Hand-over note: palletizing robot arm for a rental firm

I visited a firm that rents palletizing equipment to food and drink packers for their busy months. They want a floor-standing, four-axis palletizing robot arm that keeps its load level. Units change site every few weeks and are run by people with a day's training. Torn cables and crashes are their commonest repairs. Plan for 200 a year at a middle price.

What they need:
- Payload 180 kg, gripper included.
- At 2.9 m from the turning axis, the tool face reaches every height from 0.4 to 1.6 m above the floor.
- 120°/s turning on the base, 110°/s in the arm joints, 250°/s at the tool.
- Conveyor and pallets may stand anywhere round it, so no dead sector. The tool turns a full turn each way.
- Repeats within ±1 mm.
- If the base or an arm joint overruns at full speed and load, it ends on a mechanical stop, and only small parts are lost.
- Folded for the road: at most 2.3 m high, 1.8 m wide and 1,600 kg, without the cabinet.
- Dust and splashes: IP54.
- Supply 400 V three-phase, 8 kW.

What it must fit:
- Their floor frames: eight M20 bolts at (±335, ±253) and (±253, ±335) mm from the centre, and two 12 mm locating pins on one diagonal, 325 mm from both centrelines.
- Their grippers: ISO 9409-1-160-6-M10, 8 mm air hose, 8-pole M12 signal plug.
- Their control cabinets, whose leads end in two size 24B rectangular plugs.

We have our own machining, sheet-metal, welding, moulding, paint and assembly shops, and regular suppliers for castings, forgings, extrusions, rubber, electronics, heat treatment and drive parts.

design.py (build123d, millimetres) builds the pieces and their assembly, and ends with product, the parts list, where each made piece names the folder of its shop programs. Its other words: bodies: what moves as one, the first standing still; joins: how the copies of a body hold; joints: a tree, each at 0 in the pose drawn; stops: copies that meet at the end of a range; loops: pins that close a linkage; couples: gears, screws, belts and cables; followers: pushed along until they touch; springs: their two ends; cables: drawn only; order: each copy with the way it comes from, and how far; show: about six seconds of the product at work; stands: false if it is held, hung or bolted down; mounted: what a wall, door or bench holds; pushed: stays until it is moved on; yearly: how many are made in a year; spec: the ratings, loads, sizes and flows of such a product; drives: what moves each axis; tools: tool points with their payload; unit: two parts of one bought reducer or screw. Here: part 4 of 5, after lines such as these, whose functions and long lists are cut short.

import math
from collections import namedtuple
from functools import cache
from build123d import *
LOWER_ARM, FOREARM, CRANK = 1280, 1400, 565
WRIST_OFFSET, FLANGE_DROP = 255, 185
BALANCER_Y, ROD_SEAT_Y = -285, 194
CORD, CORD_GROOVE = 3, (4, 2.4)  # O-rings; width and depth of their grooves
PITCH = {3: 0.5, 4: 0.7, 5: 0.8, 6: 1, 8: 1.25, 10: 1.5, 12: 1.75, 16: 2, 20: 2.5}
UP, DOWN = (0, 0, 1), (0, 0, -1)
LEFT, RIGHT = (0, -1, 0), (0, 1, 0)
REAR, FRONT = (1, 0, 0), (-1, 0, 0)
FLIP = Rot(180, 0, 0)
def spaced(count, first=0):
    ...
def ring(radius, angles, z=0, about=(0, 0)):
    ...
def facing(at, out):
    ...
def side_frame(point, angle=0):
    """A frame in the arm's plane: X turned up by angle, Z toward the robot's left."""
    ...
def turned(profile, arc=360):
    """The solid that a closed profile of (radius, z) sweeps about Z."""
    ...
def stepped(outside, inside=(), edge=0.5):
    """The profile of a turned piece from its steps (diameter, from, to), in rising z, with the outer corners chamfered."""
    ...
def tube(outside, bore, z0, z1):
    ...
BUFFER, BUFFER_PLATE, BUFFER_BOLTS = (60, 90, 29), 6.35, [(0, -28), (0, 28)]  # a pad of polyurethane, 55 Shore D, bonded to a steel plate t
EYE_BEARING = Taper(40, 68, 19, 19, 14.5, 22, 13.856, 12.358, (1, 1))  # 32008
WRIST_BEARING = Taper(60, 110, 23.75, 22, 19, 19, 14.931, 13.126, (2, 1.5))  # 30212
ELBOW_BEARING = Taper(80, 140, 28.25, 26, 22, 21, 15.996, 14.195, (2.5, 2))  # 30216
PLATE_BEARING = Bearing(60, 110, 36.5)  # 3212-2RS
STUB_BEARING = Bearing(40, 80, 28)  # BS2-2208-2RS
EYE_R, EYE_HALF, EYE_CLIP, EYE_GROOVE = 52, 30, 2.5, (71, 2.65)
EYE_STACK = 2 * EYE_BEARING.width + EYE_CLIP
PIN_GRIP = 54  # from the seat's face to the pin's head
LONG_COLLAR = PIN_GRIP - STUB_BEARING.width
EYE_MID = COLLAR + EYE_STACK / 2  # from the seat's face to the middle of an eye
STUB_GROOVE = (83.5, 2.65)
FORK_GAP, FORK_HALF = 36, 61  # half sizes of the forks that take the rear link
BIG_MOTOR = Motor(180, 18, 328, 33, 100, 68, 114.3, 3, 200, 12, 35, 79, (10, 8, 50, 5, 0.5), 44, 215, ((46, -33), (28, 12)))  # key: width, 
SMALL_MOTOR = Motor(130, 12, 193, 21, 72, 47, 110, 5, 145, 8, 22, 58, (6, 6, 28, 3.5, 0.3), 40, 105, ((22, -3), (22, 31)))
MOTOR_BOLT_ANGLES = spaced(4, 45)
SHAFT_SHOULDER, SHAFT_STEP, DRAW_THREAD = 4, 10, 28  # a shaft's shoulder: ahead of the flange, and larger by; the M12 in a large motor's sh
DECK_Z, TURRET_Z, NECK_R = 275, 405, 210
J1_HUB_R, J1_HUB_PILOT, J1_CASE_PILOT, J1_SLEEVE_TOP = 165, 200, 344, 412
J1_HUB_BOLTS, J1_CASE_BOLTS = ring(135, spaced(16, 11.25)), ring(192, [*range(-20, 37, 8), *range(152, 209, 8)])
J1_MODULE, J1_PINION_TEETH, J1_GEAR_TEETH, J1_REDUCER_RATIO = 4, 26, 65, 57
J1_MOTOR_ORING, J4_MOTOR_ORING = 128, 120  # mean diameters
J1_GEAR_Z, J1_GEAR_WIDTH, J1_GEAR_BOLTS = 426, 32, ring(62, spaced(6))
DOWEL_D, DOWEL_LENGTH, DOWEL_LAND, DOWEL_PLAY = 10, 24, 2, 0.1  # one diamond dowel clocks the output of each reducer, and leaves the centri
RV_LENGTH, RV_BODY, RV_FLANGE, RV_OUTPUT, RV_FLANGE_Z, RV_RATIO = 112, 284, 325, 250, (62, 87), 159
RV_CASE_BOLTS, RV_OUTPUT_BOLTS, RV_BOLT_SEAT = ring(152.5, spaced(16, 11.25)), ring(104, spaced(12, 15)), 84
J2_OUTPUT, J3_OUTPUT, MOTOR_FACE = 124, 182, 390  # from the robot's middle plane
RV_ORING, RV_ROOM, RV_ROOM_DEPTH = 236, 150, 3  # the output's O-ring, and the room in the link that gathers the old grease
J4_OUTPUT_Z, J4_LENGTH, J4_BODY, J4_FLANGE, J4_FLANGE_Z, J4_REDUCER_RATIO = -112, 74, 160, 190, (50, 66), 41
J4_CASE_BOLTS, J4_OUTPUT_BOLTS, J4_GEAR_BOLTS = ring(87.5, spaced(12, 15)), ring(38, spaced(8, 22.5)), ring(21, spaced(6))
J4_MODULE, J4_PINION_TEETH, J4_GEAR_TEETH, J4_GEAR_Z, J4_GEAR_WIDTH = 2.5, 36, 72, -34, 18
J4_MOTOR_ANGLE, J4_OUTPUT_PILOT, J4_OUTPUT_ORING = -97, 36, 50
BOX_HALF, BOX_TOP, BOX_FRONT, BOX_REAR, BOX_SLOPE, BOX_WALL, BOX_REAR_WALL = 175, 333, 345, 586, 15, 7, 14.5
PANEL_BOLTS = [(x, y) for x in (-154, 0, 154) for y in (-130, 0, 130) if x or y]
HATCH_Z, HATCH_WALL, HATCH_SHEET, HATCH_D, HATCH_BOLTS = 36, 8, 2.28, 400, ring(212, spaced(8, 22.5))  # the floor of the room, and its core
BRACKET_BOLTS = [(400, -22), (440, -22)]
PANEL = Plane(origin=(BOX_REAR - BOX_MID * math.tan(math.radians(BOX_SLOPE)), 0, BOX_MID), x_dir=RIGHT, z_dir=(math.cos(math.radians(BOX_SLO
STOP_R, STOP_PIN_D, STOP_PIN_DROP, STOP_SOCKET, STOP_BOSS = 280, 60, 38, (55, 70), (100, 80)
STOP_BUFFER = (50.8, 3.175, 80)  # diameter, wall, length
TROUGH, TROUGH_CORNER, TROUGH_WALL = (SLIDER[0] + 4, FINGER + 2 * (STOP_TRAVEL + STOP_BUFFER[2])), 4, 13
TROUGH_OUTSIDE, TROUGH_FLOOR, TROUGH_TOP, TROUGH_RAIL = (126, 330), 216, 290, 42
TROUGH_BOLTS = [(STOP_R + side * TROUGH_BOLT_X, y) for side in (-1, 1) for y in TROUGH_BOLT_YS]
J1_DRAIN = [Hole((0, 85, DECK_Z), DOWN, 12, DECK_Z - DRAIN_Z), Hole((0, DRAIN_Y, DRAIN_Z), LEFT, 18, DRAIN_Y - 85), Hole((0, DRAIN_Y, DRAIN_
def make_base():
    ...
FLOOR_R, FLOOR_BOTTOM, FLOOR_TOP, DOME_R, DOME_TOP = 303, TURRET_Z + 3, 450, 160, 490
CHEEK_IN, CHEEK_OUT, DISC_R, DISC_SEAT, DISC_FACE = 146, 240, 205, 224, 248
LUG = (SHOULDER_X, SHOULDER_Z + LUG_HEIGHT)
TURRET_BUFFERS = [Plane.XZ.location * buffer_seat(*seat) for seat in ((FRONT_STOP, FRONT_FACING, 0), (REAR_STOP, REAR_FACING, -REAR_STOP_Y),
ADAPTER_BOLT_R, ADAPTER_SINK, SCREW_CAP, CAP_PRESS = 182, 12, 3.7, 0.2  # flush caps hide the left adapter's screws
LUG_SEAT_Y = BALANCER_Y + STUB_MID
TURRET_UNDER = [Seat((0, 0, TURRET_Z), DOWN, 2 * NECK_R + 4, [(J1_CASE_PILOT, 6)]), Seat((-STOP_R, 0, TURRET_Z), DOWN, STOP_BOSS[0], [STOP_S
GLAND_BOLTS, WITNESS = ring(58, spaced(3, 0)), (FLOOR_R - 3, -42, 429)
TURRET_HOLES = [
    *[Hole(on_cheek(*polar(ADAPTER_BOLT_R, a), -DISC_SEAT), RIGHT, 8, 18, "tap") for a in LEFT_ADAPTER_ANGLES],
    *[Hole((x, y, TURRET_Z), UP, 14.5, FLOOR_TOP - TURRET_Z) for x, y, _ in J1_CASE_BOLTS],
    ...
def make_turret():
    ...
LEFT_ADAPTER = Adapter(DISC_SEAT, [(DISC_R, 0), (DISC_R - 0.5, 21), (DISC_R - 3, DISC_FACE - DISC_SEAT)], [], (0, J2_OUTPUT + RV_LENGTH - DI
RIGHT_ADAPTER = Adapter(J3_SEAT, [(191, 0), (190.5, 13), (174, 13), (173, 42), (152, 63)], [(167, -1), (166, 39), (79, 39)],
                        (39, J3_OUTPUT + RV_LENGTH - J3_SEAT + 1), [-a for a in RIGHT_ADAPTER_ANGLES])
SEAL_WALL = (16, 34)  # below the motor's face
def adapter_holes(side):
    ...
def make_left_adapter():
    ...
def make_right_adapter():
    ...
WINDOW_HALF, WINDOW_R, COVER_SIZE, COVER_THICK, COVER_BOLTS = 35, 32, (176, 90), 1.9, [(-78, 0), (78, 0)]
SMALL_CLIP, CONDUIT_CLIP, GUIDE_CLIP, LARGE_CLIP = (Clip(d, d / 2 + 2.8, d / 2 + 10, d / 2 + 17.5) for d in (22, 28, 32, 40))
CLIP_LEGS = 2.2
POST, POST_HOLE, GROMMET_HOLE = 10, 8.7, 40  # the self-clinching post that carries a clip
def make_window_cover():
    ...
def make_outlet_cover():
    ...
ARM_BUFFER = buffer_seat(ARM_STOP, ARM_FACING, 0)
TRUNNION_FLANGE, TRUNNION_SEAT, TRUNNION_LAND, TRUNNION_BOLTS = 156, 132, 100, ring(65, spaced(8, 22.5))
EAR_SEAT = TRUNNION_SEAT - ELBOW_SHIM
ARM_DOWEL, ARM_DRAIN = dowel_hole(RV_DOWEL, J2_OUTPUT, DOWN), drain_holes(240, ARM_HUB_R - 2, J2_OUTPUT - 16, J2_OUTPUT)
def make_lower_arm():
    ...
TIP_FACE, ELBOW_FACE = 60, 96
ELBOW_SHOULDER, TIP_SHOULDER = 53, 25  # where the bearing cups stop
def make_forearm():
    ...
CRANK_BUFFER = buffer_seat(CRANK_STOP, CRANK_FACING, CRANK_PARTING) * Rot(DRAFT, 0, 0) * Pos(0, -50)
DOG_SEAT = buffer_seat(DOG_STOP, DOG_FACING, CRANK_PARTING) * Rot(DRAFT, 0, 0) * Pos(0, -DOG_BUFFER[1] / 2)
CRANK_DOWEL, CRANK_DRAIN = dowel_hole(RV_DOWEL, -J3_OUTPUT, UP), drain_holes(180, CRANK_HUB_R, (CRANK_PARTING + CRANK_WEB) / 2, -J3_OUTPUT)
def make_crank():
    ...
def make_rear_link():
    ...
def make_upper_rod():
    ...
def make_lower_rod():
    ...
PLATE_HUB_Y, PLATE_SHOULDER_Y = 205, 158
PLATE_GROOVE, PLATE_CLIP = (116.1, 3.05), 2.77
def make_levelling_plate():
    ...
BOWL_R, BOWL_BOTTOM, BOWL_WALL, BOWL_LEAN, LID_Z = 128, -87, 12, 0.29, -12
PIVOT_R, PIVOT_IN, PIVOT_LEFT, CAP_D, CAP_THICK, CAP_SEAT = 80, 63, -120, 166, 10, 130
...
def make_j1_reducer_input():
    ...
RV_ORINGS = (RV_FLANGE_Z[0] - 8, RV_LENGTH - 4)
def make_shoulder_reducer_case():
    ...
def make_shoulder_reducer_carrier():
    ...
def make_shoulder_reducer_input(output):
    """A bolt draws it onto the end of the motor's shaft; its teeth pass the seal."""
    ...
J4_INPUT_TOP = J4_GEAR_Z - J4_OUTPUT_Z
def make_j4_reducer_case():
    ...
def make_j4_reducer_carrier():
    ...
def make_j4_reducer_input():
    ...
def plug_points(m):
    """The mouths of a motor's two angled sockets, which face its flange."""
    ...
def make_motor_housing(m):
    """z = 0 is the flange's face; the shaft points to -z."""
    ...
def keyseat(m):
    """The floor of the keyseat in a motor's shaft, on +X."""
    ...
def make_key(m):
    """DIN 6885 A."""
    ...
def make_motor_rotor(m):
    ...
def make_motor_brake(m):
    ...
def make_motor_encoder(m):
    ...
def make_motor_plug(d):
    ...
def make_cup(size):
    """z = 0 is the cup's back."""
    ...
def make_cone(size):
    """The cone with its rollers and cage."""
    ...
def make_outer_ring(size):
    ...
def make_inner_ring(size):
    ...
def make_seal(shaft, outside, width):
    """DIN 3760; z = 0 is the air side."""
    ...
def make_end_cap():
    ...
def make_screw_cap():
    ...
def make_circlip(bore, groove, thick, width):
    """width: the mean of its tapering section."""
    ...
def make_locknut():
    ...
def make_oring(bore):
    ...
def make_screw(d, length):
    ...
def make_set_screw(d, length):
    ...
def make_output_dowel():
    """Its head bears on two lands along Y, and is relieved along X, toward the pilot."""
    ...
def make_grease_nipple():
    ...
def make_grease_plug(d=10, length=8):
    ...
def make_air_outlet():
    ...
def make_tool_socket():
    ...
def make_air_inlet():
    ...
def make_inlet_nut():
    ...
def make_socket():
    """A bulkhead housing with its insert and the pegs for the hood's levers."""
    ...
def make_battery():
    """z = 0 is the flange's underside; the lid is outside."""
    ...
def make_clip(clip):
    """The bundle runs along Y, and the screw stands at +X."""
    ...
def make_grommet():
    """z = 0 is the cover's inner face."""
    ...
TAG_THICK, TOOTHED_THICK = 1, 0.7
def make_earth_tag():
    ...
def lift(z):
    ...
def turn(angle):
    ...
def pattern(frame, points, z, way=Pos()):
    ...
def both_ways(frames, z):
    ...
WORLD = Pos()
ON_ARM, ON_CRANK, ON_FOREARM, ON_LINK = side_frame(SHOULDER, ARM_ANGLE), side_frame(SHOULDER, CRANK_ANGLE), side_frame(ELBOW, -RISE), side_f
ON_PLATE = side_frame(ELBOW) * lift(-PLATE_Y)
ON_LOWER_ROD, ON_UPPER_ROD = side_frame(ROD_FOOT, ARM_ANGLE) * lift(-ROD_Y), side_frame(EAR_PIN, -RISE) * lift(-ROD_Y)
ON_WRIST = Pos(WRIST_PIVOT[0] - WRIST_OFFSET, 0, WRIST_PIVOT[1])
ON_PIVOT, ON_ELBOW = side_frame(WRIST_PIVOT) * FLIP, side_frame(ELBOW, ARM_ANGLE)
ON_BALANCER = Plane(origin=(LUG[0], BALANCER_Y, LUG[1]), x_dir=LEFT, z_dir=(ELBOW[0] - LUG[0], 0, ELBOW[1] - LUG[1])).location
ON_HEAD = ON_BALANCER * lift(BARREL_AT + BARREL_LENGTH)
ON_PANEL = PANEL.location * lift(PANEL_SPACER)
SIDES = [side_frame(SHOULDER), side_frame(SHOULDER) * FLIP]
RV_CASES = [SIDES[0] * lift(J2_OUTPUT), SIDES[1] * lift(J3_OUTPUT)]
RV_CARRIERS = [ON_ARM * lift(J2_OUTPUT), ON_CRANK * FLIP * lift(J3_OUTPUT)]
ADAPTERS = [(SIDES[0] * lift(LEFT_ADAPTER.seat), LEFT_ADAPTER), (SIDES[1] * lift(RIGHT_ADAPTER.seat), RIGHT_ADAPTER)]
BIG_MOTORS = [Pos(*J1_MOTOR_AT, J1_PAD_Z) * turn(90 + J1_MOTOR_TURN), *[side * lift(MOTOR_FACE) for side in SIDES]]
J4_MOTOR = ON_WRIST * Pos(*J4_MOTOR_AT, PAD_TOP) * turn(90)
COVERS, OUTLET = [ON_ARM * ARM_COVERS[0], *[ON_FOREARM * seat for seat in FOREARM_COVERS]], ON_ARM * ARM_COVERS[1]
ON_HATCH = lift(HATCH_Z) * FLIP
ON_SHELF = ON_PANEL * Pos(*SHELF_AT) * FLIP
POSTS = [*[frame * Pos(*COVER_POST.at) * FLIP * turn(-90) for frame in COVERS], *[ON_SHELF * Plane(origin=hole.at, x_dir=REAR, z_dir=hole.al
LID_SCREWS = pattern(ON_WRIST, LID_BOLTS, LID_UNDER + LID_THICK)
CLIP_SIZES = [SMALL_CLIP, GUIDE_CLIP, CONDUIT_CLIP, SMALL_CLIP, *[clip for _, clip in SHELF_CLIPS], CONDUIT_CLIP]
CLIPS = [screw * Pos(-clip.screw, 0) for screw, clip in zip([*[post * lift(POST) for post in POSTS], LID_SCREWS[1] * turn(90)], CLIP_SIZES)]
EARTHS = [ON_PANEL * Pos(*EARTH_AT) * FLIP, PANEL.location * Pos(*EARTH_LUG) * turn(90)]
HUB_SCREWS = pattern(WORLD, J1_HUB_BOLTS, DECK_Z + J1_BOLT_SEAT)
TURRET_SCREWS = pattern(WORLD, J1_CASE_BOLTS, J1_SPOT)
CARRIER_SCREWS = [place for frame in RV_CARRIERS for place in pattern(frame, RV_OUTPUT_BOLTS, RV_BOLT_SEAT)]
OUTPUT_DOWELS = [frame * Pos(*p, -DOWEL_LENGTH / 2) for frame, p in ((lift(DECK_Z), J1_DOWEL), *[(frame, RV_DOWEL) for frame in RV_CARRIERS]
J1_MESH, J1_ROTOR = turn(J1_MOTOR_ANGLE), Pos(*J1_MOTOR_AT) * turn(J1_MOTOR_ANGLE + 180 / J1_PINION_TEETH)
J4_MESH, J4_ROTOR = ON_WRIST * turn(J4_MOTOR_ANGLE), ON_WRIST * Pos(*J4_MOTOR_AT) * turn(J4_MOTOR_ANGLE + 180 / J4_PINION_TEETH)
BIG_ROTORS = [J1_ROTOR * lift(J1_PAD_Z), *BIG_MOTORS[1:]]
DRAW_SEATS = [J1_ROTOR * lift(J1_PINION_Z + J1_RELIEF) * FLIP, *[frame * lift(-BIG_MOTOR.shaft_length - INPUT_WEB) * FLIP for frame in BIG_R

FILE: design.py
# The six eyes, with Z toward the collar: each with the body of its link and that of its pin.
EYES = [ON_LOWER_ROD, ON_LOWER_ROD * Pos(LOWER_ARM, 0), ON_UPPER_ROD * Pos(FOREARM, 0), ON_UPPER_ROD, ON_LINK * FLIP, ON_LINK * Pos(LOWER_ARM, 0) * FLIP]
EYE_BODIES = [("lower rod", "turret"), ("lower rod", "plate"), ("upper rod", "plate"), ("upper rod", "wrist"), ("rear link", "crank"), ("rear link", "forearm")]
ROD_EYES, FORK_EYES, EAR_EYE = EYES[:4], EYES[4:], 3
# The balancer's two spherical roller bearings, from the face on which the collar stands. Arm and crank each run in their own reducer's main bearings, and don't touch.
STUBS = [side_frame(LUG) * lift(-LUG_SEAT_Y), ON_ELBOW * lift(NOSE)]
STUB_BODIES = [("balancer rod", "turret"), ("barrel", "lower arm")]
PIVOT_PINS = [eye * lift(EYE_MID) * FLIP for eye in ROD_EYES] + STUBS
NIPPLE_PROUD = 1  # its taper thread binds before the hexagon seats


def in_hole(frame, hole, proud=0):
    return frame * facing(hole.at, -Vector(hole.along)) * lift(proud)


# New grease goes in on each reducer's motor side, and drives the old out of its output side.
GREASE_IN = [(WORLD, TURRET_HOLES[-1]), *[(frame, adapter_holes(side)[-1]) for frame, side in ADAPTERS], (ON_WRIST * lift(LID_UNDER), LID_HOLES[-1])]
GREASE_OUT = [in_hole(frame, hole, -1) for frame, hole in ((ON_ARM, ARM_DRAIN[-1]), (ON_CRANK, CRANK_DRAIN[-1]), (ON_WRIST * lift(-FLANGE_DROP), FLANGE_DRAIN))]
AIR_OUTLET, TOOL_SOCKET = ON_WRIST * facing(AIR_PORT, LEFT), ON_WRIST * facing(TOOL_PORT, RIGHT)
ON_BOARD, ON_BATTERY = ON_PANEL * Pos(*BOARD_AT, THICK_SHEET - STANDOFF) * FLIP, ON_PANEL * Pos(*BATTERY_AT, THICK_SHEET)
BUFFERS = [*TURRET_BUFFERS, ON_CRANK * CRANK_BUFFER, ON_ARM * ARM_BUFFER]
BUFFER_PADS = ["Buffer-1", "Rear buffer-1", "Long buffer-1", "Buffer-2", "Long buffer-2"]
ON_TROUGH = Pos(STOP_R, 0, TROUGH_TOP)
STOP_BUFFERS = [Plane(origin=(STOP_R, side * TROUGH[1] / 2, TROUGH_FLOOR + STOP_BUFFER[0] / 2), x_dir=UP, z_dir=(0, -side, 0)).location for side in (-1, 1)]
LEFT_ADAPTER_SCREWS = pattern(SIDES[0], ring(ADAPTER_BOLT_R, LEFT_ADAPTER.angles), DISC_FACE - ADAPTER_SINK)


if __name__ == "__main__":
    cup, cone, elbow_cup, elbow_cone, wrist_cup, wrist_cone = (make(size) for size in (EYE_BEARING, ELBOW_BEARING, WRIST_BEARING) for make in (make_cup, make_cone))
    stub_outer, stub_inner, plate_outer, plate_inner = (make(size) for size in (STUB_BEARING, PLATE_BEARING) for make in (make_outer_ring, make_inner_ring))
    eye_seal, elbow_seal, inner_seal, wrist_seal, input_seal = (make_seal(*size) for size in ((50, 68, 8), (100, 140, 12), INNER_SEAL, (80, 110, 10), (50, 72, 8)))
    housing, rotor, brake, encoder, key = (make(BIG_MOTOR) for make in (make_motor_housing, make_motor_rotor, make_motor_brake, make_motor_encoder, make_key))
    power_plug, plug, small_plug = (make_motor_plug(d) for d, _ in (*BIG_MOTOR.plugs, SMALL_MOTOR.plugs[0]))
    case, carrier, oring, output_oring = make_shoulder_reducer_case(), make_shoulder_reducer_carrier(), make_oring(279), make_oring(RV_ORING - CORD)
    eye_clip, stub_clip, shim, end_cap = make_circlip(EYE_BEARING.outside, EYE_GROOVE[0], EYE_CLIP, EYE_CLIP_WIDTH), make_circlip(STUB_BEARING.outside, STUB_GROOVE[0], 2.5, 5.2), make_eye_shim(), make_end_cap()
    pivot_pin, link_pin, collar, long_collar, end_washer, wrist_cap = make_pivot_pin(), make_link_pin(), make_collar(), make_long_collar(), make_end_washer(), make_wrist_cap()
    nipple, grease_plug, locknut, socket, standoff, dowel = make_grease_nipple(), make_grease_plug(), make_locknut(), make_socket(), tube(STANDOFF_HOLE, 3, 0, STANDOFF), turned(stepped([(6, 0, 16)], edge=0.6))
    cover, clip_post, small_clip, large_clip, cable_bush = make_window_cover(), tube(POST_HOLE, 6, 0, POST), make_clip(SMALL_CLIP), make_clip(LARGE_CLIP), make_cable_bush()
    conduit_clip, earth_tag, earth_washer = make_clip(CONDUIT_CLIP), make_earth_tag(), tube(11, 6.4, 0, TOOTHED_THICK)
    hard_washer, turret_washer, output_dowel, guide_bush = tube(24, 16.9, 0, HARD_WASHER), tube(20, 13, 0, TURRET_WASHER), make_output_dowel(), make_guide_bush()
    buffer, long_buffer, buffer_plate, stop_buffer, stop_cover, screw_cap = make_buffer(), make_long_buffer(), make_buffer_plate(), make_stop_buffer(), make_stop_cover(), make_screw_cap()
    bonded_seal, elbow_shim, panel_spacer, gland_spacer = tube(18, 12.7, 0, BONDED), make_elbow_shim(), tube(SPACER_D, 6.4, 0, PANEL_SPACER), tube(SPACER_D, 6.4, 0, GLAND_SPACER)
    assembly = Compound(children=[
        WORLD * make_base(),  # Base-1
        lift(TUBE_FOOT) * make_cable_tube(),  # Cable tube-1
        lift(TUBE_FOOT) * make_tube_liner(),  # Tube liner-1
        Pos(*BRACKET_AT, BOX_TOP) * make_zero_bracket(),  # Zero bracket-1
        *[place * make_screw(6, 12) for place in pattern(WORLD, BRACKET_BOLTS, BOX_TOP + SHEET)],  # Bracket screw
        in_hole(WORLD, J1_DRAIN[-1], -5) * make_grease_plug(20, 10),  # Drain plug-1
        ON_TROUGH * make_stop_slider(),  # Stop slider-1
        *[place * stop_buffer for place in STOP_BUFFERS],  # Stop buffer
        *[in_hole(place, STOP_BUFFER_HOLE) * make_screw(6, 65) for place in STOP_BUFFERS],  # Stop buffer screw with thread lock
        *[ON_TROUGH * turn(angle) * stop_cover for angle in spaced(2)],  # Stop cover
        *[place * make_screw(12, 40) for place in pattern(WORLD, TROUGH_BOLTS, TROUGH_TOP + STOP_COVER_THICK)],  # Stop screw
        Pos(*TURRET_UNDER[1].at) * make_stop_pin(),  # Stop pin-1
        PANEL.location * make_gasket(),  # Gasket-1
        ON_HATCH * make_bottom_gasket(),  # Bottom gasket-1
        *[place * panel_spacer for place in pattern(PANEL.location, PANEL_BOLTS, 0) + pattern(ON_HATCH, HATCH_BOLTS, 0)],  # Gasket spacer
        ON_HATCH * lift(PANEL_SPACER) * make_bottom_cover(),  # Bottom cover-1
        *[place * make_screw(6, 14) for place in pattern(ON_HATCH, HATCH_BOLTS, PANEL_SPACER + HATCH_SHEET)],  # Bottom screw with thread lock
        ON_PANEL * make_connector_plate(),  # Connector plate-1
        *[place * make_screw(6, 20) for place in pattern(ON_PANEL, PANEL_BOLTS, THICK_SHEET)],  # Panel screw with thread lock
        *[place * socket for place in pattern(ON_PANEL, SOCKETS, THICK_SHEET)],  # Socket
        *[place * make_screw(4, 10) for at in SOCKETS for place in pattern(ON_PANEL, shifted(SOCKET_BOLTS, at), THICK_SHEET + 4)],  # Socket screw
        ON_PANEL * Pos(*AIR_INLET, THICK_SHEET) * make_air_inlet(),  # Air inlet-1
        ON_PANEL * Pos(*AIR_INLET) * FLIP * make_inlet_nut(),  # Inlet nut-1
        *[place * earth_washer for place in EARTHS],  # Earth washer
        *[place * lift(TOOTHED_THICK) * earth_tag for place in EARTHS],  # Earth tag
        *[place * lift(TOOTHED_THICK + TAG_THICK) * make_screw(6, 8) for place in EARTHS],  # Earth screw
        ON_SHELF * make_cable_bracket(),  # Cable bracket-1
        *[place * make_screw(4, 8) for place in pattern(ON_SHELF, SHELF_BOLTS, SHEET)],  # Cable bracket screw
        *[place * clip_post for place in POSTS],  # Clip post
        *[place * small_clip for place, size in zip(CLIPS, CLIP_SIZES) if size is SMALL_CLIP],  # Cable clip
        *[place * large_clip for place, size in zip(CLIPS, CLIP_SIZES) if size is LARGE_CLIP],  # Large cable clip
        *[place * conduit_clip for place, size in zip(CLIPS, CLIP_SIZES) if size is CONDUIT_CLIP],  # Conduit clip
        CLIPS[CLIP_SIZES.index(GUIDE_CLIP)] * make_clip(GUIDE_CLIP),  # Guide clip-1
        *[place * lift(POST + CLIP_LEGS) * make_screw(6, 10) for place in POSTS],  # Clip screw with thread lock
        ON_BATTERY * make_battery(),  # Battery-1
        *[place * make_screw(4, 10) for place in pattern(ON_BATTERY, BATTERY_BOLTS, 4)],  # Battery screw
        *[place * standoff for place in pattern(ON_BOARD, BOARD_BOLTS, -STANDOFF)],  # Standoff
        ON_BOARD * make_battery_board(),  # Battery board-1
        *[place * make_screw(3, 8) for place in pattern(ON_BOARD, BOARD_BOLTS, BOARD_THICK)],  # Board screw

        lift(DECK_Z) * make_j1_reducer_hub(),  # J1 reducer hub-1
        lift(DECK_Z) * make_j1_reducer_case(),  # J1 reducer case-1
        J1_MESH * lift(DECK_Z) * make_j1_reducer_input(),  # J1 reducer input-1
        lift(DECK_Z + 1.2) * make_oring(2 * HUB_ORING - CORD),  # Hub O-ring-1
        *[place * hard_washer for place in HUB_SCREWS + CARRIER_SCREWS],  # Hardened washer
        *[place * output_dowel for place in OUTPUT_DOWELS],  # Output dowel
        *[place * lift(HARD_WASHER) * make_screw(16, 130) for place in HUB_SCREWS],  # Hub screw
        lift(TURRET_Z - 1.2) * make_oring(2 * J1_ORING - CORD),  # J1 O-ring-1
        J1_MESH * lift(J1_SLEEVE_TOP) * make_j1_gear(),  # J1 gear-1
        *[place * make_screw(8, 50) for place in pattern(J1_MESH, J1_GEAR_BOLTS, J1_SLEEVE_TOP + J1_WEB)],  # J1 gear screw
        J1_ROTOR * lift(J1_PINION_Z) * make_j1_pinion(),  # J1 pinion-1
        DRAW_SEATS[0] * make_screw(12, 40),  # J1 draw bolt with thread lock-1
        WORLD * make_turret(),  # Turret-1
        *[place * turret_washer for place in TURRET_SCREWS],  # Turret washer
        *[place * lift(TURRET_WASHER) * make_screw(12, 65) for place in TURRET_SCREWS],  # Turret screw
        lift(DOME_TOP - 1) * FLIP * make_seal(80, 100, 10),  # Tube seal-1
        lift(DOME_TOP) * make_gland(),  # Gland-1
        *[place * gland_spacer for place in pattern(WORLD, GLAND_BOLTS, DOME_TOP)],  # Gland spacer
        lift(DOME_TOP + GLAND_SPACER) * make_gland_ring(),  # Gland ring-1
        *[place * make_screw(6, 25) for place in pattern(WORLD, GLAND_BOLTS, DOME_TOP + GLAND_SPACER + THICK_SHEET)],  # Gland screw
        BIG_MOTORS[0] * lift(-1.2) * make_oring(J1_MOTOR_ORING - CORD),  # J1 motor O-ring-1
        *[place * buffer_plate for place in BUFFERS],  # Buffer plate
        *[BUFFERS[k] * lift(BUFFER_PLATE) * buffer for k in (0, 3)],  # Buffer
        BUFFERS[1] * lift(BUFFER_PLATE) * make_rear_buffer(),  # Rear buffer-1
        *[BUFFERS[k] * lift(BUFFER_PLATE) * long_buffer for k in (2, 4)],  # Long buffer
        ON_CRANK * DOG_SEAT * make_dog_buffer(),  # Dog buffer-1
        *[place * make_screw(8, 16) for frame in BUFFERS for place in pattern(frame, BUFFER_BOLTS, BUFFER_PLATE)],  # Buffer screw with thread lock

        *[place * case for place in RV_CASES],  # Shoulder reducer case
        *[place * carrier for place in RV_CARRIERS],  # Shoulder reducer carrier
        RV_CASES[0] * make_shoulder_reducer_input(J2_OUTPUT),  # J2 input gear-1
        RV_CASES[1] * make_shoulder_reducer_input(J3_OUTPUT),  # J3 input gear-1
        *[place * bonded_seal for place in DRAW_SEATS[1:]],  # Bonded seal
        *[place * lift(BONDED) * make_screw(12, 60) for place in DRAW_SEATS[1:]],  # Draw bolt with thread lock
        *[frame * lift(1.2) * output_oring for frame in RV_CARRIERS],  # Output O-ring
        *[frame * lift(z) * oring for frame in RV_CASES for z in RV_ORINGS],  # Shoulder O-ring
        *[place * make_screw(12, 45) for frame in RV_CASES for place in pattern(frame, RV_CASE_BOLTS, RV_FLANGE_Z[1])],  # Case screw
        *[place * lift(HARD_WASHER) * make_screw(16, 110) for place in CARRIER_SCREWS],  # Carrier screw
        ADAPTERS[0][0] * make_left_adapter(),  # Left adapter-1
        ADAPTERS[1][0] * make_right_adapter(),  # Right adapter-1
        *[place * make_screw(8, 25) for place in LEFT_ADAPTER_SCREWS],  # Left adapter screw
        *[place * lift(ADAPTER_SINK - SCREW_CAP) * screw_cap for place in LEFT_ADAPTER_SCREWS],  # Screw cap
        *[place * make_screw(8, 25) for place in pattern(ADAPTERS[1][0], ring(ADAPTER_BOLT_R, RIGHT_ADAPTER.angles), RIGHT_ADAPTER.dish[1][1])],  # Right adapter screw
        *[frame * lift(-SEAL_WALL[0] - 1) * FLIP * input_seal for frame in BIG_MOTORS[1:]],  # Input seal
        *[place * housing for place in BIG_MOTORS],  # Motor housing
        *[place * rotor for place in BIG_ROTORS],  # Motor rotor
        *[place * brake for place in BIG_MOTORS],  # Motor brake
        *[place * encoder for place in BIG_MOTORS],  # Motor encoder
        *[place * keyseat(BIG_MOTOR).location * key for place in BIG_ROTORS],  # Motor key
        *[frame * Pos(*plug_points(BIG_MOTOR)[0]) * power_plug for frame in BIG_MOTORS],  # Power plug
        *[frame * Pos(*plug_points(BIG_MOTOR)[1]) * plug for frame in BIG_MOTORS],  # Motor plug

        *[place * make_screw(12, 40) for frame in BIG_MOTORS for place in pattern(frame, ring(BIG_MOTOR.bolt_circle / 2, MOTOR_BOLT_ANGLES), BIG_MOTOR.flange)],  # Motor screw
        *[in_hole(frame, hole, NIPPLE_PROUD) * nipple for frame, hole in GREASE_IN],  # Grease nipple
        *[place * grease_plug for place in GREASE_OUT],  # Grease plug

        ON_ARM * make_lower_arm(),  # Lower arm-1
        ON_CRANK * make_crank(),  # Crank-1
        ON_FOREARM * make_forearm(),  # Forearm-1
        *[place * cover for place in COVERS],  # Window cover
        OUTLET * make_outlet_cover(),  # Outlet cover-1
        OUTLET * make_grommet(),  # Grommet-1
        *[place * make_screw(6, 10) for frame in (OUTLET, *COVERS) for place in pattern(frame, COVER_BOLTS, COVER_THICK)],  # Cover screw
        ON_LINK * make_rear_link(),  # Rear link-1
        ON_PLATE * make_levelling_plate(),  # Levelling plate-1
        ON_LOWER_ROD * make_lower_rod(),  # Lower rod-1
        ON_UPPER_ROD * make_upper_rod(),  # Upper rod-1
        ON_ELBOW * make_left_trunnion(),  # Left trunnion-1
        ON_ELBOW * FLIP * make_right_trunnion(),  # Right trunnion-1
        *[place * make_screw(10, 30) for frame in both_ways([ON_ELBOW], 0) for place in pattern(frame, TRUNNION_BOLTS, TRUNNION_FACE - TRUNNION_SINK)],  # Trunnion screw with thread lock
        *[place * elbow_cup for place in both_ways([ON_ELBOW], ELBOW_SHOULDER)],  # Elbow cup
        *[place * elbow_cone for place in both_ways([ON_ELBOW], ELBOW_SHOULDER)],  # Elbow cone
        *[place * elbow_shim for place in both_ways([ON_ELBOW], EAR_SEAT)],  # Elbow shim
        ON_ELBOW * FLIP * make_elbow_spacer(),  # Elbow spacer-1
        ON_ELBOW * lift(TIE_SEAT) * FLIP * make_screw(20, 70),  # Tie screw with thread lock-1
        *[ON_ELBOW * FLIP * place * cable_bush for place in (facing((CABLE_BORE / 2 + 2, 0, 0), REAR), lift(RIGHT_END - RUBBER_THICK))],  # Cable bush
        *[place * FLIP * elbow_seal for place in both_ways([ON_ELBOW], ELBOW_FACE)],  # Elbow seal
        *[place * inner_seal for place in both_ways([ON_ELBOW], ELBOW_SHOULDER - INNER_SEAL[2] - 1)],  # Inner elbow seal
        ON_ELBOW * FLIP * lift(PLATE_SHOULDER_Y) * plate_outer,  # Plate bearing outer-1
        ON_ELBOW * FLIP * lift(PLATE_SHOULDER_Y) * plate_inner,  # Plate bearing inner-1
        ON_ELBOW * FLIP * lift(NUT_AT) * make_circlip(PLATE_BEARING.outside, PLATE_GROOVE[0], PLATE_CLIP, 6.8),  # Plate circlip-1
        *[place * locknut for place in (ON_ELBOW * FLIP * lift(NUT_AT), ON_PIVOT * lift(WRIST_NUT_AT) * FLIP)],  # Locknut

        *[place * cup for place in both_ways(EYES, EYE_CLIP / 2)],  # Eye cup
        *[place * cone for place in both_ways(EYES, EYE_CLIP / 2)],  # Eye cone
        *[eye * lift(-EYE_CLIP / 2) * eye_clip for eye in EYES],  # Eye circlip
        *[eye * lift(-EYE_CLIP / 2) * shim for eye in EYES],  # Eye shim
        *[eye * lift(EYE_STACK / 2) * collar for eye in EYES if eye is not EYES[EAR_EYE]],  # Collar
        PIVOT_PINS[EAR_EYE] * make_ear_collar(),  # Ear collar-1
        *[eye * lift(EYE_HALF) * FLIP * eye_seal for eye in EYES + [eye * FLIP for eye in FORK_EYES]],  # Eye seal
        *[eye * lift(-EYE_HALF) * end_cap for eye in ROD_EYES],  # End cap
        *[place * pivot_pin for place in PIVOT_PINS],  # Pivot pin
        *[place * lift(PIN_TOP - PIN_SINK) * make_screw(16, 80) for place in PIVOT_PINS],  # Pivot screw with thread lock
        *[eye * FLIP * link_pin for eye in FORK_EYES],  # Link pin
        *[eye * lift(FORK_HALF) * end_washer for eye in FORK_EYES],  # End washer
        *[eye * lift(FORK_HALF + WASHER_THICK) * make_screw(16, 45) for eye in FORK_EYES],  # Link screw with thread lock
        *[place * long_collar for place in STUBS],  # Long collar
        *[place * lift(LONG_COLLAR) * stub_outer for place in STUBS],  # Stub bearing outer
        *[place * lift(LONG_COLLAR) * stub_inner for place in STUBS],  # Stub bearing inner
        *[place * stub_clip for place in (STUBS[0] * lift(PIN_GRIP), STUBS[1] * lift(LONG_COLLAR) * FLIP)],  # Stub circlip

        ON_WRIST * make_wrist(),  # Wrist-1
        ON_PIVOT * make_wrist_shaft(),  # Wrist shaft-1
        *[place * make_screw(8, 25) for place in pattern(ON_PIVOT, SHAFT_BOLTS, SHAFT_SEAT_Y + SHAFT_FLANGE)],  # Shaft screw
        *[place * wrist_cup for place in both_ways([ON_PIVOT], TIP_SHOULDER)],  # Wrist cup
        *[place * wrist_cone for place in both_ways([ON_PIVOT], TIP_SHOULDER)],  # Wrist cone
        *[place * FLIP * wrist_seal for place in both_ways([ON_PIVOT], TIP_FACE)],  # Wrist seal
        ON_PIVOT * make_wrist_spacer(),  # Wrist spacer-1
        ON_PIVOT * lift(WRIST_NUT_AT) * make_wrist_sleeve(),  # Wrist sleeve-1
        *[place * wrist_cap for place in (ON_PIVOT * lift(PIVOT_LEFT) * FLIP, ON_PIVOT * lift(ROD_SEAT_Y))],  # Wrist cap
        ON_WRIST * lift(J4_OUTPUT_Z) * make_j4_reducer_case(),  # J4 reducer case-1
        ON_WRIST * lift(J4_OUTPUT_Z) * make_j4_reducer_carrier(),  # J4 reducer carrier-1
        J4_MESH * lift(J4_OUTPUT_Z) * make_j4_reducer_input(),  # J4 reducer input-1
        ON_WRIST * lift(J4_SEAT - 8) * make_oring(155),  # J4 O-ring-1
        *[place * make_screw(8, 30) for place in pattern(ON_WRIST, J4_CASE_BOLTS, J4_OUTPUT_Z + J4_FLANGE_Z[1])],  # J4 case screw
        ON_WRIST * lift(J4_OUTPUT_Z + 1.2) * make_oring(J4_OUTPUT_ORING - CORD),  # Flange O-ring-1
        ON_WRIST * lift(-FLANGE_DROP) * make_tool_flange(),  # Tool flange-1
        *[place * make_screw(12, 40) for place in pattern(ON_WRIST, J4_OUTPUT_BOLTS, J4_OUTPUT_Z - FLANGE_WEB, FLIP)],  # Flange screw
        J4_MESH * lift(J4_GEAR_Z) * make_j4_gear(),  # J4 gear-1
        *[place * make_screw(6, 25) for place in pattern(J4_MESH, J4_GEAR_BOLTS, J4_GEAR_Z + J4_GEAR_WIDTH - J4_GEAR_SINK)],  # J4 gear screw
        J4_ROTOR * lift(J4_PINION_Z) * make_j4_pinion(),  # J4 pinion-1
        in_hole(J4_ROTOR * lift(J4_PINION_Z), J4_SET_SCREW, -0.5) * make_set_screw(6, 6),  # J4 set screw with thread lock-1
        ON_WRIST * lift(LID_Z) * make_lid_gasket(),  # Lid gasket-1
        ON_WRIST * lift(LID_UNDER) * make_motor_plate(),  # Motor plate-1
        *[place * dowel for place in pattern(ON_WRIST, LID_DOWELS, LID_Z - 10)],  # Dowel
        *[place * lift(CLIP_LEGS * (k == 1)) * make_screw(6, 20) for k, place in enumerate(LID_SCREWS)],  # Lid screw
        J4_MOTOR * lift(-1.2) * make_oring(J4_MOTOR_ORING - CORD),  # J4 motor O-ring-1
        J4_MOTOR * make_motor_housing(SMALL_MOTOR),  # J4 motor housing-1
        J4_ROTOR * lift(PAD_TOP) * make_motor_rotor(SMALL_MOTOR),  # J4 motor rotor-1
        J4_MOTOR * make_motor_brake(SMALL_MOTOR),  # J4 motor brake-1
        J4_MOTOR * make_motor_encoder(SMALL_MOTOR),  # J4 motor encoder-1
        J4_ROTOR * lift(PAD_TOP) * keyseat(SMALL_MOTOR).location * make_key(SMALL_MOTOR),  # J4 motor key-1
        *[J4_MOTOR * Pos(*p) * small_plug for p in plug_points(SMALL_MOTOR)],  # J4 motor plug
        *[place * make_screw(8, 30) for place in pattern(ON_WRIST, INNER_BOLTS, PAD_TOP + SMALL_MOTOR.flange)],  # J4 motor screw with thread lock
        *[place * make_screw(8, 50) for place in pattern(ON_WRIST, OUTER_BOLTS, PAD_TOP + SMALL_MOTOR.flange)],  # Long J4 motor screw
        AIR_OUTLET * make_air_outlet(),  # Air outlet-1
        TOOL_SOCKET * make_tool_socket(),  # Tool socket-1

        ON_BALANCER * lift(BARREL_AT) * make_balancer_barrel(),  # Balancer barrel-1
        ON_BALANCER * lift(BARREL_AT) * make_guide_sleeve(),  # Guide sleeve-1
        *[ON_BALANCER * lift(BARREL_AT + z) * guide_bush for z in (WIPER_WIDTH + 1, GUIDE_LENGTH - BUSH_LENGTH)],  # Guide bush
        ON_BALANCER * lift(BARREL_AT + WIPER_WIDTH) * FLIP * make_seal(ROD_D, WIPER_D, WIPER_WIDTH),  # Rod wiper-1
        ON_HEAD * make_balancer_head(),  # Balancer head-1
        *[place * make_screw(6, 30) for place in pattern(ON_HEAD, HEAD_BOLTS, HEAD_THICK - HEAD_SINK)],  # Head screw
        ON_BALANCER * lift(ROD_START) * make_balancer_rod(),  # Balancer rod-1
        side_frame(LUG, BALANCER_ANGLE) * lift(-BALANCER_Y) * make_rod_eye(),  # Rod eye-1
        ON_BALANCER * lift(ROD_START + 36) * turned(stepped([(20, -60, 0)], edge=0.6)),  # Rod stud with thread lock-1
        side_frame(LUG) * lift(FOOT_EYE_HALF - BALANCER_Y - EYE_CAP_THICK) * make_eye_cap(),  # Eye cap-1
        ON_BALANCER * lift(SEAT_AT) * make_spring_seat(),  # Spring seat-1
        ON_BALANCER * lift(SEAT_AT) * make_spring_guide(),  # Spring guide-1
        *[place * make_screw(6, 40) for place in pattern(ON_BALANCER, SPRING_GUIDE_BOLTS, SEAT_AT + SEAT_SCREW)],  # Spring guide screw
        ON_BALANCER * lift(SEAT_AT + SEAT_SCREW) * make_screw(20, 50),  # Seat screw with thread lock-1
        ON_BALANCER * lift(BARREL_AT + BARREL_FLOOR) * make_spring(0),  # Outer spring-1
        ON_BALANCER * lift(BARREL_AT + BARREL_FLOOR + SPRING_STEP) * make_spring(1),  # Inner spring-1
    ])


# ---------------------------------------------------------------- the product
def copies(name, last=1, first=1):
    return [f"{name}-{k}" for k in range(first, last + 1)]


def share(name, count, k):
    """The k-th set of count copies, counted from 0."""
    return copies(name, count * (k + 1), count * k + 1)


def one(*names):
    return [f"{name}-1" for name in names]


def at(point, y=0):
    return [point[0], y, point[1]]


def made(name, material, finish, **more):
    return {name: {"folder": name.lower().replace(" ", "_"), "material": material, "finish": finish, **more}}


def bought(name, what, finish=None, grams=None, material=None, threads=None, **more):
    words = {"finish": finish, "grams": grams, "material": material, "threads": threads, **more}
    return {name: {"bought": what, **{word: value for word, value in words.items() if value}}}


def thread(d, start, end, male=False, pitch=None):
    return {"male": male, "d": d, "pitch": pitch or PITCH[d], "from": list(start), "to": list(end)}


def tapped(points, d, z0, z1):
    return [thread(d, (*p[:2], z0), (*p[:2], z1)) for p in points]


def couplings(m):
    """The threads by which a motor's plugs screw onto its sockets."""
    return [thread(d - 5, (x, y, z), (x, y, z - 10), True, 1) for (x, y, z), (d, _) in zip(plug_points(m), m.plugs)]


def coupling_nut(m, k):
    return [thread(m.plugs[k][0] - 5, (0, 0, 0), (0, 0, -10), pitch=1)]


WHITE, BLACK, BLACKENED, BRIGHT = "#ececec paint", "#1c1c1e paint", "blackened steel", "ground steel"
IRON, ALLOY_STEEL, GEAR_STEEL, BEARING_STEEL, NBR = "ductile iron", "alloy steel 42CrMo4", "case-hardening steel 16MnCr5", "bearing steel 100Cr6", "rubber NBR"
J1_REDUCER = f"hollow cycloidal reducer {J1_REDUCER_RATIO}:1, 4000 N m rated, 10000 N m peak, with its main bearings"
RV_REDUCER = f"cycloidal reducer {RV_RATIO}:1, 4450 N m rated, 11000 N m peak, with its main bearings and input gear"
J4_REDUCER = f"cycloidal reducer {J4_REDUCER_RATIO}:1, 660 N m rated, 1900 N m peak, with its main bearings"
BIG_SERVO = "AC servo motor 180 square, 400 V 5.5 kW 35 N m 21 A, 90 N m peak, to 3000 rpm, with shaft seal, 24 V 72 N m brake, absolute encoder and thermistor"
SMALL_SERVO = "AC servo motor 130 square, 400 V 2 kW 9.5 N m 6.3 A, 28 N m peak, to 4000 rpm, with shaft seal, 24 V 20 N m brake, absolute encoder and thermistor"
# The screws are of class 12.9, the plated ones of 10.9. Thread lock also seals the threads that pass a gasket or end in grease;
# the screws of the gears, of the reducers' outputs and those through the connector plate get it too, though their names don't say so
# The reducers' M16 are tightened to 320 N m, the turret's M12 to 130 N m, the pivots' M16 to 200 N m, the elbow's tie screw to 570 N m, and the draw bolts to 50 N m.
SCREWS = {"Bracket screw": (6, 12), "Panel screw with thread lock": (6, 20), "Socket screw": (4, 10), "Earth screw": (6, 8), "Battery screw": (4, 10), "Board screw": (3, 8), "Hub screw": (16, 130),
          "Cable bracket screw": (4, 8), "Clip screw with thread lock": (6, 10), "Gland screw": (6, 25), "Long J4 motor screw": (8, 50), "Bottom screw with thread lock": (6, 14),
          "J1 gear screw": (8, 50), "Turret screw": (12, 65), "Case screw": (12, 45), "Carrier screw": (16, 110), "Left adapter screw": (8, 25), "Right adapter screw": (8, 25),
          "Motor screw": (12, 40), "Trunnion screw with thread lock": (10, 30), "Pivot screw with thread lock": (16, 80), "Link screw with thread lock": (16, 45),
          "Shaft screw": (8, 25), "J4 case screw": (8, 30), "Flange screw": (12, 40),
          "J4 gear screw": (6, 25), "Lid screw": (6, 20), "J4 motor screw with thread lock": (8, 30), "Head screw": (6, 30), "Cover screw": (6, 10), "Seat screw with thread lock": (20, 50),
          "Stop screw": (12, 40), "Stop buffer screw with thread lock": (6, 65), "Tie screw with thread lock": (20, 70), "Spring guide screw": (6, 40),
          "Buffer screw with thread lock": (8, 16), "J1 draw bolt with thread lock": (12, 40), "Draw bolt with thread lock": (12, 60)}
PLATED = ("Trunnion screw with thread lock", "Head screw", "Cover screw", "Lid screw", "Panel screw with thread lock", "Bottom screw with thread lock", "Bracket screw", "Earth screw",
          "Stop screw", "Stop buffer screw with thread lock", "Buffer screw with thread lock")

PIECES = [
    *[made(name, IRON, WHITE) for name in ("Base", "Turret", "Lower arm", "Crank", "Forearm", "Rear link", "Levelling plate", "Lower rod", "Upper rod", "Balancer barrel", "Rod eye")],
    *[made(name, "aluminium A356", WHITE) for name in ("Wrist", "Left adapter", "Right adapter", "Balancer head")],
    *[made(name, "aluminium 6061-T6", WHITE) for name in ("Motor plate", "Wrist cap", "Eye cap")],
    made("Tool flange", "steel C45", BLACKENED),
    *[made(name, ALLOY_STEEL, WHITE) for name in ("Left trunnion", "Right trunnion", "Stop pin")],
    *[made(name, ALLOY_STEEL, BLACKENED) for name in ("Wrist shaft", "Pivot pin", "Stop slider")],
    made("Link pin", ALLOY_STEEL, "zinc steel"),
    *[made(name, "steel C45", BLACKENED) for name in ("Collar", "Ear collar", "Long collar", "Eye shim", "End washer", "Elbow spacer", "Wrist sleeve", "Wrist spacer", "Spring seat", "Guide sleeve", "Cable tube")],
    made("Balancer rod", "hardened shaft steel", "chrome"),
    *[made(name, "spring steel", BLACKENED) for name in ("Outer spring", "Inner spring")],
    *[made(name, "mild steel S235", WHITE) for name in ("Connector plate", "Gland ring", "Buffer plate")],
    made("Stop cover", "structural steel S355", WHITE),
    made("Stop buffer", "mild steel S235", "zinc steel"),
    *[made(name, "TPU", "light grey plastic") for name in ("Buffer", "Rear buffer", "Long buffer", "Dog buffer")],
    *[made(name, "acetal (POM)", "white plastic") for name in ("Tube liner", "Spring guide")],
    made("Elbow shim", "steel DC01", BLACKENED),
    *[made(name, "steel DC01", WHITE) for name in ("Window cover", "Outlet cover", "Bottom cover", "Cable bracket")],
    made("Zero bracket", "steel DC01", "dark grey paint"),
    *[made(name, "foam", "black rubber") for name in ("Gasket", "Bottom gasket")],  # closed-cell EPDM
    made("Lid gasket", "card", "light grey paper"),  # oil-proof gasket paper
    *[made(name, NBR, "light grey rubber") for name in ("Gland", "Cable bush")],
    made("Battery board", "FR4", "green plastic"),

    bought("J1 reducer hub", J1_REDUCER, BRIGHT, 42000, "steel"),
    bought("J1 reducer case", J1_REDUCER, WHITE, 32000, "steel", tapped(J1_CASE_BOLTS, 12, J1_HEIGHT, J1_HEIGHT - 28)),
    bought("J1 reducer input", J1_REDUCER, BRIGHT, 5500, "steel", tapped(J1_GEAR_BOLTS, 8, J1_TOP, J1_TOP - 22)),
    bought("Shoulder reducer case", RV_REDUCER, BRIGHT, 12500, "steel"),
    bought("Shoulder reducer carrier", RV_REDUCER, BRIGHT, 31500, "steel"),
    bought("J2 input gear", RV_REDUCER, BRIGHT, 1900, "steel"),
    bought("J3 input gear", RV_REDUCER, BRIGHT, 1400, "steel"),
    bought("J4 reducer case", J4_REDUCER, BRIGHT, 3200, "steel"),
    bought("J4 reducer carrier", J4_REDUCER, BRIGHT, 5200, "steel", tapped(J4_OUTPUT_BOLTS, 12, 0, 24)),
    bought("J4 reducer input", J4_REDUCER, BRIGHT, 1000, "steel", tapped(J4_GEAR_BOLTS, 6, J4_INPUT_TOP, J4_INPUT_TOP - 17)),
    *[bought(name, f"reducer maker's {kind}, module {gear.module}, {gear.teeth} teeth, case-hardened, flanks ground to ISO 1328 grade 5", BRIGHT, grams, GEAR_STEEL, threads) for name, kind, gear, grams, threads in (
        ("J1 gear", "centre gear", J1_GEAR, 10000, None), ("J1 pinion", "input gear", J1_PINION, 3400, None),
        ("J4 gear", "centre gear", J4_GEAR, 3500, None), ("J4 pinion", "input gear", J4_PINION, 1100, [thread(6, J4_SET_SCREW.at, (keyway_top(SMALL_MOTOR), 0, J4_HUB / 2))]))],
    bought("Motor housing", BIG_SERVO, BLACK, 20000, "steel", couplings(BIG_MOTOR)),
    *[bought(f"Motor {part}", BIG_SERVO, finish, grams, "steel") for part, finish, grams in (("brake", BLACKENED, 4000), ("encoder", "black plastic", 300))],
    bought("Motor rotor", BIG_SERVO, BRIGHT, 10500, "steel", tapped([(0, 0)], 12, -BIG_MOTOR.shaft_length, DRAW_THREAD - BIG_MOTOR.shaft_length)),
    bought("J4 motor housing", SMALL_SERVO, BLACK, 6200, "steel", couplings(SMALL_MOTOR)),
    *[bought(f"J4 motor {part}", SMALL_SERVO, finish, grams, "steel") for part, finish, grams in (("rotor", BRIGHT, 3000), ("brake", BLACKENED, 1500), ("encoder", "black plastic", 200))],
    bought("Motor key", "parallel key DIN6885 A 10 x 8 x 50, steel C45", BRIGHT, 30, "steel C45"),
    bought("J4 motor key", "parallel key DIN6885 A 6 x 6 x 28, steel C45", BRIGHT, 8, "steel C45"),
    bought("Power plug", "keyed circular power plug M40, 630 V 70 A", "black plastic", 380, threads=coupling_nut(BIG_MOTOR, 0)),
    bought("Motor plug", "keyed circular signal plug M23, 12 poles", "black plastic", 120, threads=coupling_nut(BIG_MOTOR, 1)),
    # The second plug of J4's motor, and the second socket, have a signal insert in the same shell
    bought("J4 motor plug", "keyed circular cable plug M17, 630 V 20 A", "black plastic", 60, threads=coupling_nut(SMALL_MOTOR, 0)),
    bought("Tool socket", "keyed panel socket M12, 8 poles, 30 V 2 A, IP67, M16x1.5", "nickel", 20, "brass", [thread(16, (0, 0, 0), (0, 0, -8), True, 1.5)]),

    *[bought(f"{name} {part}", f"taper roller bearing {number}, {size[0]} x {size[1]} x {size[2]}", BRIGHT, share_of * grams, BEARING_STEEL)
      for name, number, size, grams in (("Eye", 32008, EYE_BEARING, 270), ("Wrist", 30212, WRIST_BEARING, 880), ("Elbow", 30216, ELBOW_BEARING, 1600)) for part, share_of in (("cup", 0.33), ("cone", 0.67))],
    *[bought(f"Stub bearing {part}", "sealed spherical roller bearing BS2-2208-2RS, 40 x 80 x 28", BRIGHT, 285, BEARING_STEEL) for part in ("outer", "inner")],
    *[bought(f"Plate bearing {part}", "double-row angular contact ball bearing 3212-2RS, 60 x 110 x 36.5", BRIGHT, 620, BEARING_STEEL) for part in ("outer", "inner")],
    *[bought(name, f"rotary shaft seal {size}, type A, nbr", "black rubber", grams, NBR) for name, size, grams in (
        ("Tube seal", "80 x 100 x 10", 45), ("Input seal", "50 x 72 x 8", 28), ("Elbow seal", "100 x 140 x 12", 130),
        ("Inner elbow seal", "95 x 125 x 12", 100), ("Wrist seal", "80 x 110 x 10", 70), ("Eye seal", "50 x 68 x 8", 22))],
    bought("End cap", "rubber-covered sealing cap 68 x 8, nbr", "light grey rubber", 35, NBR),
    *[bought(name, f"bore circlip {size}", BLACKENED, grams, "spring steel", flexible=True) for name, size, grams in (
        ("Eye circlip", "of even section, without lugs, 68 x 2.5, for the DIN 472 groove 71 x 2.65", 19), ("Stub circlip", "DIN 472 80 x 2.5, groove 83.5 x 2.65", 24), ("Plate circlip", "HO-433 for a 110 bore, 2.77 thick, groove 116.1 x 3.05", 55))],
    bought("Guide bush", "self-lubricating plain bush, bronze with graphite plugs, 38.1 x 47.625 x 38.1", "bronze", 190, "phosphor bronze"),
    bought("Rod wiper", "metal-cased rod wiper 38.1 x 50.8 x 6.35, nbr", "black rubber", 14, NBR),
    bought("Screw cap", "flush cap 14 x 3.7 for the counterbore of an M8 cap screw, polyethylene", "#ececec plastic", 0.4, "HDPE"),
    bought("Hardened washer", "hardened conical washer for M16 cap screws, 16.9 x 24 x 2.3, 45 HRC, pressed flat", BLACKENED, 4, "spring steel"),
    bought("Turret washer", "hardened small washer ISO 7092 for M12, 13 x 20 x 2, 300 HV", BLACKENED, 3, "steel"),
    bought("Bonded seal", "bonded seal M12, 12.7 x 18 x 1.5, nitrile", "zinc steel", 1.3, "zinc steel"),
    *[bought(name, f"round spacer M6 x {length}, bore 6.4, outside {SPACER_D}, steel", "zinc steel", 0.4 * length, "steel") for name, length in (("Gasket spacer", PANEL_SPACER), ("Gland spacer", GLAND_SPACER))],
    *[bought(name, f"cable clip DIN 3016, {clip.d} x 15, rubber-lined steel, M6", "zinc steel", grams, "zinc steel") for name, clip, grams in (("Cable clip", SMALL_CLIP, 17), ("Conduit clip", CONDUIT_CLIP, 20), ("Guide clip", GUIDE_CLIP, 22), ("Large cable clip", LARGE_CLIP, 25))],
    bought("Grommet", "rubber grommet for a 40 mm hole, 40 x 32, 2 mm panel", "black rubber", 7, "rubber", flexible=True),
    bought("Locknut", "slotted locknut KM12, M60x2, with locking insert", BLACKENED, 160, "steel", [thread(60, (0, 0, 0), (0, 0, NUT_THICK), pitch=2)]),
    bought("J1 O-ring", "ORING 353x3"), bought("Shoulder O-ring", "ORING 279x3"), bought("J4 O-ring", "ORING 155x3"),
    bought("Hub O-ring", "ORING 307x3"), bought("J1 motor O-ring", "ORING 125x3"), bought("J4 motor O-ring", "ORING 117x3"),
    bought("Output O-ring", "ORING 233x3"), bought("Flange O-ring", "ORING 47x3"),
    bought("Grease nipple", "grease nipple M10x1, DIN 71412 A, straight", "zinc steel", 6, "zinc steel", [thread(10, (0, 0, -5.5), (0, 0, 0), True, 1)]),
    bought("Grease plug", "taper screw plug DIN906 M10x1, steel, hexagon socket 5", "zinc steel", 4, "mild steel S235", [thread(10, (0, 0, 0), (0, 0, -8), True, 1)]),
    bought("Drain plug", "taper screw plug DIN906 M20x1.5, steel, hexagon socket 10", "zinc steel", 20, "mild steel S235", [thread(20, (0, 0, 0), (0, 0, -10), True, 1.5)]),
    bought("Air outlet", "push-in fitting G1/4 for 8 mm tube", "nickel", 20, "brass", [thread(13.157, (0, 0, 0), (0, 0, -7), True, 1.337)]),
    bought("Air inlet", "push-in bulkhead union M16x1 for 8 mm tube", "nickel", 40, "brass", [thread(16, (0, 0, 0), (0, 0, -24), True, 1)]),
    bought("Inlet nut", "hexagon nut M16x1 for the bulkhead union", "nickel", 4, "brass", [thread(16, (0, 0, 0), (0, 0, 4), pitch=1)]),
    bought("Socket", "heavy-duty bulkhead connector, size 24B, keyed, modular insert, 690 V 70 A, IP65", "grey paint", 450, "aluminium"),
    bought("Battery", "lithium thionyl chloride pack 3.6 V 8 Ah, fused, in a panel holder with gasket and lid, IP65", "black plastic", 90),
    bought("Earth tag", "ring terminal M6 for 4 to 6 mm2", "tin", 3, "copper"),
    bought("Earth washer", "toothed lock washer M6, DIN 6798 A", "zinc steel", 0.4, "spring steel"),
    bought("Standoff", f"STANDOFF M3x{STANDOFF}"), bought("Clip post", f"STANDOFF M6x{POST}"), bought("Dowel", "ISO2338 6x16"), bought("Rod stud with thread lock", "ROD M20x60"),
    bought("Output dowel", f"diamond locating pin {DOWEL_D} x {DOWEL_LENGTH}, straight, hardened steel", BRIGHT, 12, "steel"), bought("J4 set screw with thread lock", "ISO4026 M6x6"),
    *[bought(name, f"ISO4762 M{d}x{length}", "zinc steel" if name in PLATED else None) for name, (d, length) in SCREWS.items()],
]


def big_motor(k):
    return [f"Motor {part}-{k}" for part in ("housing", "rotor", "brake", "encoder")]


def motor_plugs(k):
    return [f"Power plug-{k}", f"Motor plug-{k}"]


def buffer_set(k):
    return [f"Buffer plate-{k}", BUFFER_PADS[k - 1], *share("Buffer screw with thread lock", 2, k - 1)]


def stator(k):
    return [*[copy for copy in big_motor(k) if "rotor" not in copy], *motor_plugs(k), *share("Motor screw", 4, k - 1)]


CLIP_NAMES = {SMALL_CLIP: "Cable clip", CONDUIT_CLIP: "Conduit clip", GUIDE_CLIP: "Guide clip", LARGE_CLIP: "Large cable clip"}

CLIP_COPIES = [f"{CLIP_NAMES[size]}-{CLIP_SIZES[:k + 1].count(size)}" for k, size in enumerate(CLIP_SIZES)]
COLLARS = [*copies("Collar", EAR_EYE), "Ear collar-1", *copies("Collar", len(EYES) - 1, EAR_EYE + 1)]


def with_clip(k):
    """The k-th window cover with its clip and its screws."""
    return [f"Window cover-{k}", f"Clip post-{k}", CLIP_COPIES[k - 1], f"Clip screw with thread lock-{k}", *share("Cover screw", 2, k)]


J4_MOTOR_PARTS = one("J4 motor housing", "J4 motor rotor", "J4 motor brake", "J4 motor encoder")
IN_FOREARM = [copy for name in ("Elbow cup", "Elbow seal", "Inner elbow seal", "Wrist cup", "Wrist seal") for copy in copies(name, 2)]
BODIES = {
    "base": one("Base"),
    "stop slider": one("Stop slider"),
    "turret": [*one("Turret", "J1 reducer case", "J1 O-ring", "Tube seal", "Stop pin", "Left adapter", "Right adapter", "Gland", "Gland ring", "J1 motor O-ring"),
               *copies("Gland spacer", 3), *copies("Gland screw", 3), *copies("Turret washer", 16), *copies("Turret screw", 16), *copies("Shoulder reducer case", 2),
               *copies("Shoulder O-ring", 4), *copies("Case screw", 32), *copies("Left adapter screw", 8), *copies("Screw cap", 8), *copies("Right adapter screw", 8), *copies("Input seal", 2),
               *stator(1), *stator(2), *stator(3), *copies("Grease nipple", 3), *buffer_set(1), *buffer_set(2), *buffer_set(3)],
    "lower arm": [*one("Lower arm", "Shoulder reducer carrier", "Left trunnion", "Right trunnion", "Elbow spacer", "Tie screw with thread lock", "Plate bearing inner", "Locknut"), *share("Carrier screw", 12, 0),
                  *copies("Trunnion screw with thread lock", 16), *copies("Elbow cone", 2), *copies("Elbow shim", 2), *copies("Cable bush", 2), *copies("Hardened washer", 28, 17),
                  *one("Outlet cover", "Grommet", "Output O-ring", "Grease plug"), "Output dowel-2", *copies("Cover screw", 2), *with_clip(1), *buffer_set(5)],
    "crank": ["Crank-1", "Shoulder reducer carrier-2", *share("Carrier screw", 12, 1), *copies("Hardened washer", 40, 29), "Output O-ring-2", "Grease plug-2", "Output dowel-3", *buffer_set(4), "Dog buffer-1"],
    "forearm": ["Forearm-1", *IN_FOREARM, *with_clip(2), *with_clip(3), *with_clip(4)],
    "rear link": one("Rear link"),
    "plate": one("Levelling plate", "Plate bearing outer", "Plate circlip"),
    "lower rod": one("Lower rod"),
    "upper rod": one("Upper rod"),
    "wrist": [*one("Wrist", "Wrist shaft", "Wrist spacer", "Wrist sleeve", "J4 reducer case", "J4 O-ring", "Motor plate", "J4 motor housing", "J4 motor brake", "J4 motor encoder", "Air outlet"),
              *one("Lid gasket", "J4 motor O-ring"), CLIP_COPIES[-1], *copies("Long J4 motor screw", 2),
              "Locknut-2", "Grease nipple-4", "Tool socket-1", *copies("Shaft screw", 6), *copies("Wrist cone", 2), *copies("Wrist cap", 2), *copies("J4 case screw", 12), *copies("Dowel", 2),
              *copies("Lid screw", 6), *copies("J4 motor plug", 2), *copies("J4 motor screw with thread lock", 2)],
    "flange": [*one("Tool flange", "J4 reducer carrier", "Flange O-ring"), "Grease plug-3", "Output dowel-4", *copies("Flange screw", 8)],
    "barrel": [*copies("Guide bush", 2), *one("Balancer barrel", "Guide sleeve", "Rod wiper", "Balancer head", "Outer spring", "Inner spring"), *copies("Head screw", 16), "Stub circlip-2"],
    "balancer rod": [*one("Balancer rod", "Rod eye", "Rod stud with thread lock", "Eye cap", "Spring seat", "Spring guide", "Seat screw with thread lock", "Stub circlip"), *copies("Spring guide screw", 6)],
    "J1 gear": [*one("J1 gear", "J1 reducer input"), *copies("J1 gear screw", 6)],
    "J1 rotor": one("Motor rotor", "Motor key", "J1 pinion", "J1 draw bolt with thread lock"),
    "J2 rotor": ["Motor rotor-2", "Motor key-2", "J2 input gear-1", "Bonded seal-1", "Draw bolt with thread lock-1"],
    "J3 rotor": ["Motor rotor-3", "Motor key-3", "J3 input gear-1", "Bonded seal-2", "Draw bolt with thread lock-2"],
    "J4 gear": [*one("J4 gear", "J4 reducer input"), *copies("J4 gear screw", 6)],
    "J4 rotor": one("J4 motor rotor", "J4 motor key", "J4 pinion", "J4 set screw with thread lock"),
}
# Standoffs and clip posts are self-clinching: the sheet flows into their grooves, and they need no interference
JOINS = [["Cable tube-1", "Base-1", "press"], ["Tube liner-1", "Cable tube-1", "press"],
         ["Tube seal-1", "Turret-1", "press"], ["Stop pin-1", "Turret-1", "press"], ["Input seal-1", "Left adapter-1", "press"], ["Input seal-2", "Right adapter-1", "press"],
         ["Plate bearing outer-1", "Levelling plate-1", "press"], ["Guide sleeve-1", "Balancer barrel-1", "press"], ["Eye cap-1", "Rod eye-1", "press"],
         *[[copy, "Guide sleeve-1", "press"] for copy in (*copies("Guide bush", 2), "Rod wiper-1")],
         *[[pad, f"Buffer plate-{k}", "glue"] for k, pad in enumerate(BUFFER_PADS, 1)], ["Dog buffer-1", "Crank-1", "glue"], *[[copy, "Left adapter-1", "press"] for copy in copies("Screw cap", 8)],
         *[[f"Output dowel-{k}", holder, "press"] for k, holder in enumerate(one("Base", "Lower arm", "Crank", "Tool flange"), 1)],
         *[[copy, "Forearm-1", "press"] for copy in IN_FOREARM], *[[copy, "Wrist-1", "press"] for copy in copies("Wrist cap", 2) + copies("Dowel", 2)],
         *[[copy, "Connector plate-1", "press"] for copy in copies("Standoff", 4)],
         *[[f"Clip post-{k}", holder, "press"] for k, holder in enumerate([*copies("Window cover", 4), "Cable bracket-1", "Cable bracket-1"], 1)],
         *[[copy, "Right trunnion-1", "glue"] for copy in copies("Cable bush", 2)],
         *[[f"Stub bearing outer-{k}", holder, "press"] for k, holder in enumerate(one("Rod eye", "Balancer head"), 1)]]


def eye_closure(k):
    return f"End cap-{k + 1}" if k < len(ROD_EYES) else f"Eye seal-{k + 1 + len(FORK_EYES)}"


for k, (link, pin) in enumerate(EYE_BODIES):
    pressed = [*share("Eye cup", 2, k), f"Eye seal-{k + 1}", eye_closure(k)]
    JOINS += [[copy, BODIES[link][0], "press"] for copy in pressed]
    BODIES[link] += [*pressed, f"Eye circlip-{k + 1}"]
    BODIES[pin] += [*share("Eye cone", 2, k), f"Eye shim-{k + 1}", COLLARS[k]]
    BODIES[pin] += [f"Pivot pin-{k + 1}", f"Pivot screw with thread lock-{k + 1}"] if k < len(ROD_EYES) else [f"{name}-{k + 1 - len(ROD_EYES)}" for name in ("Link pin", "End washer", "Link screw with thread lock")]
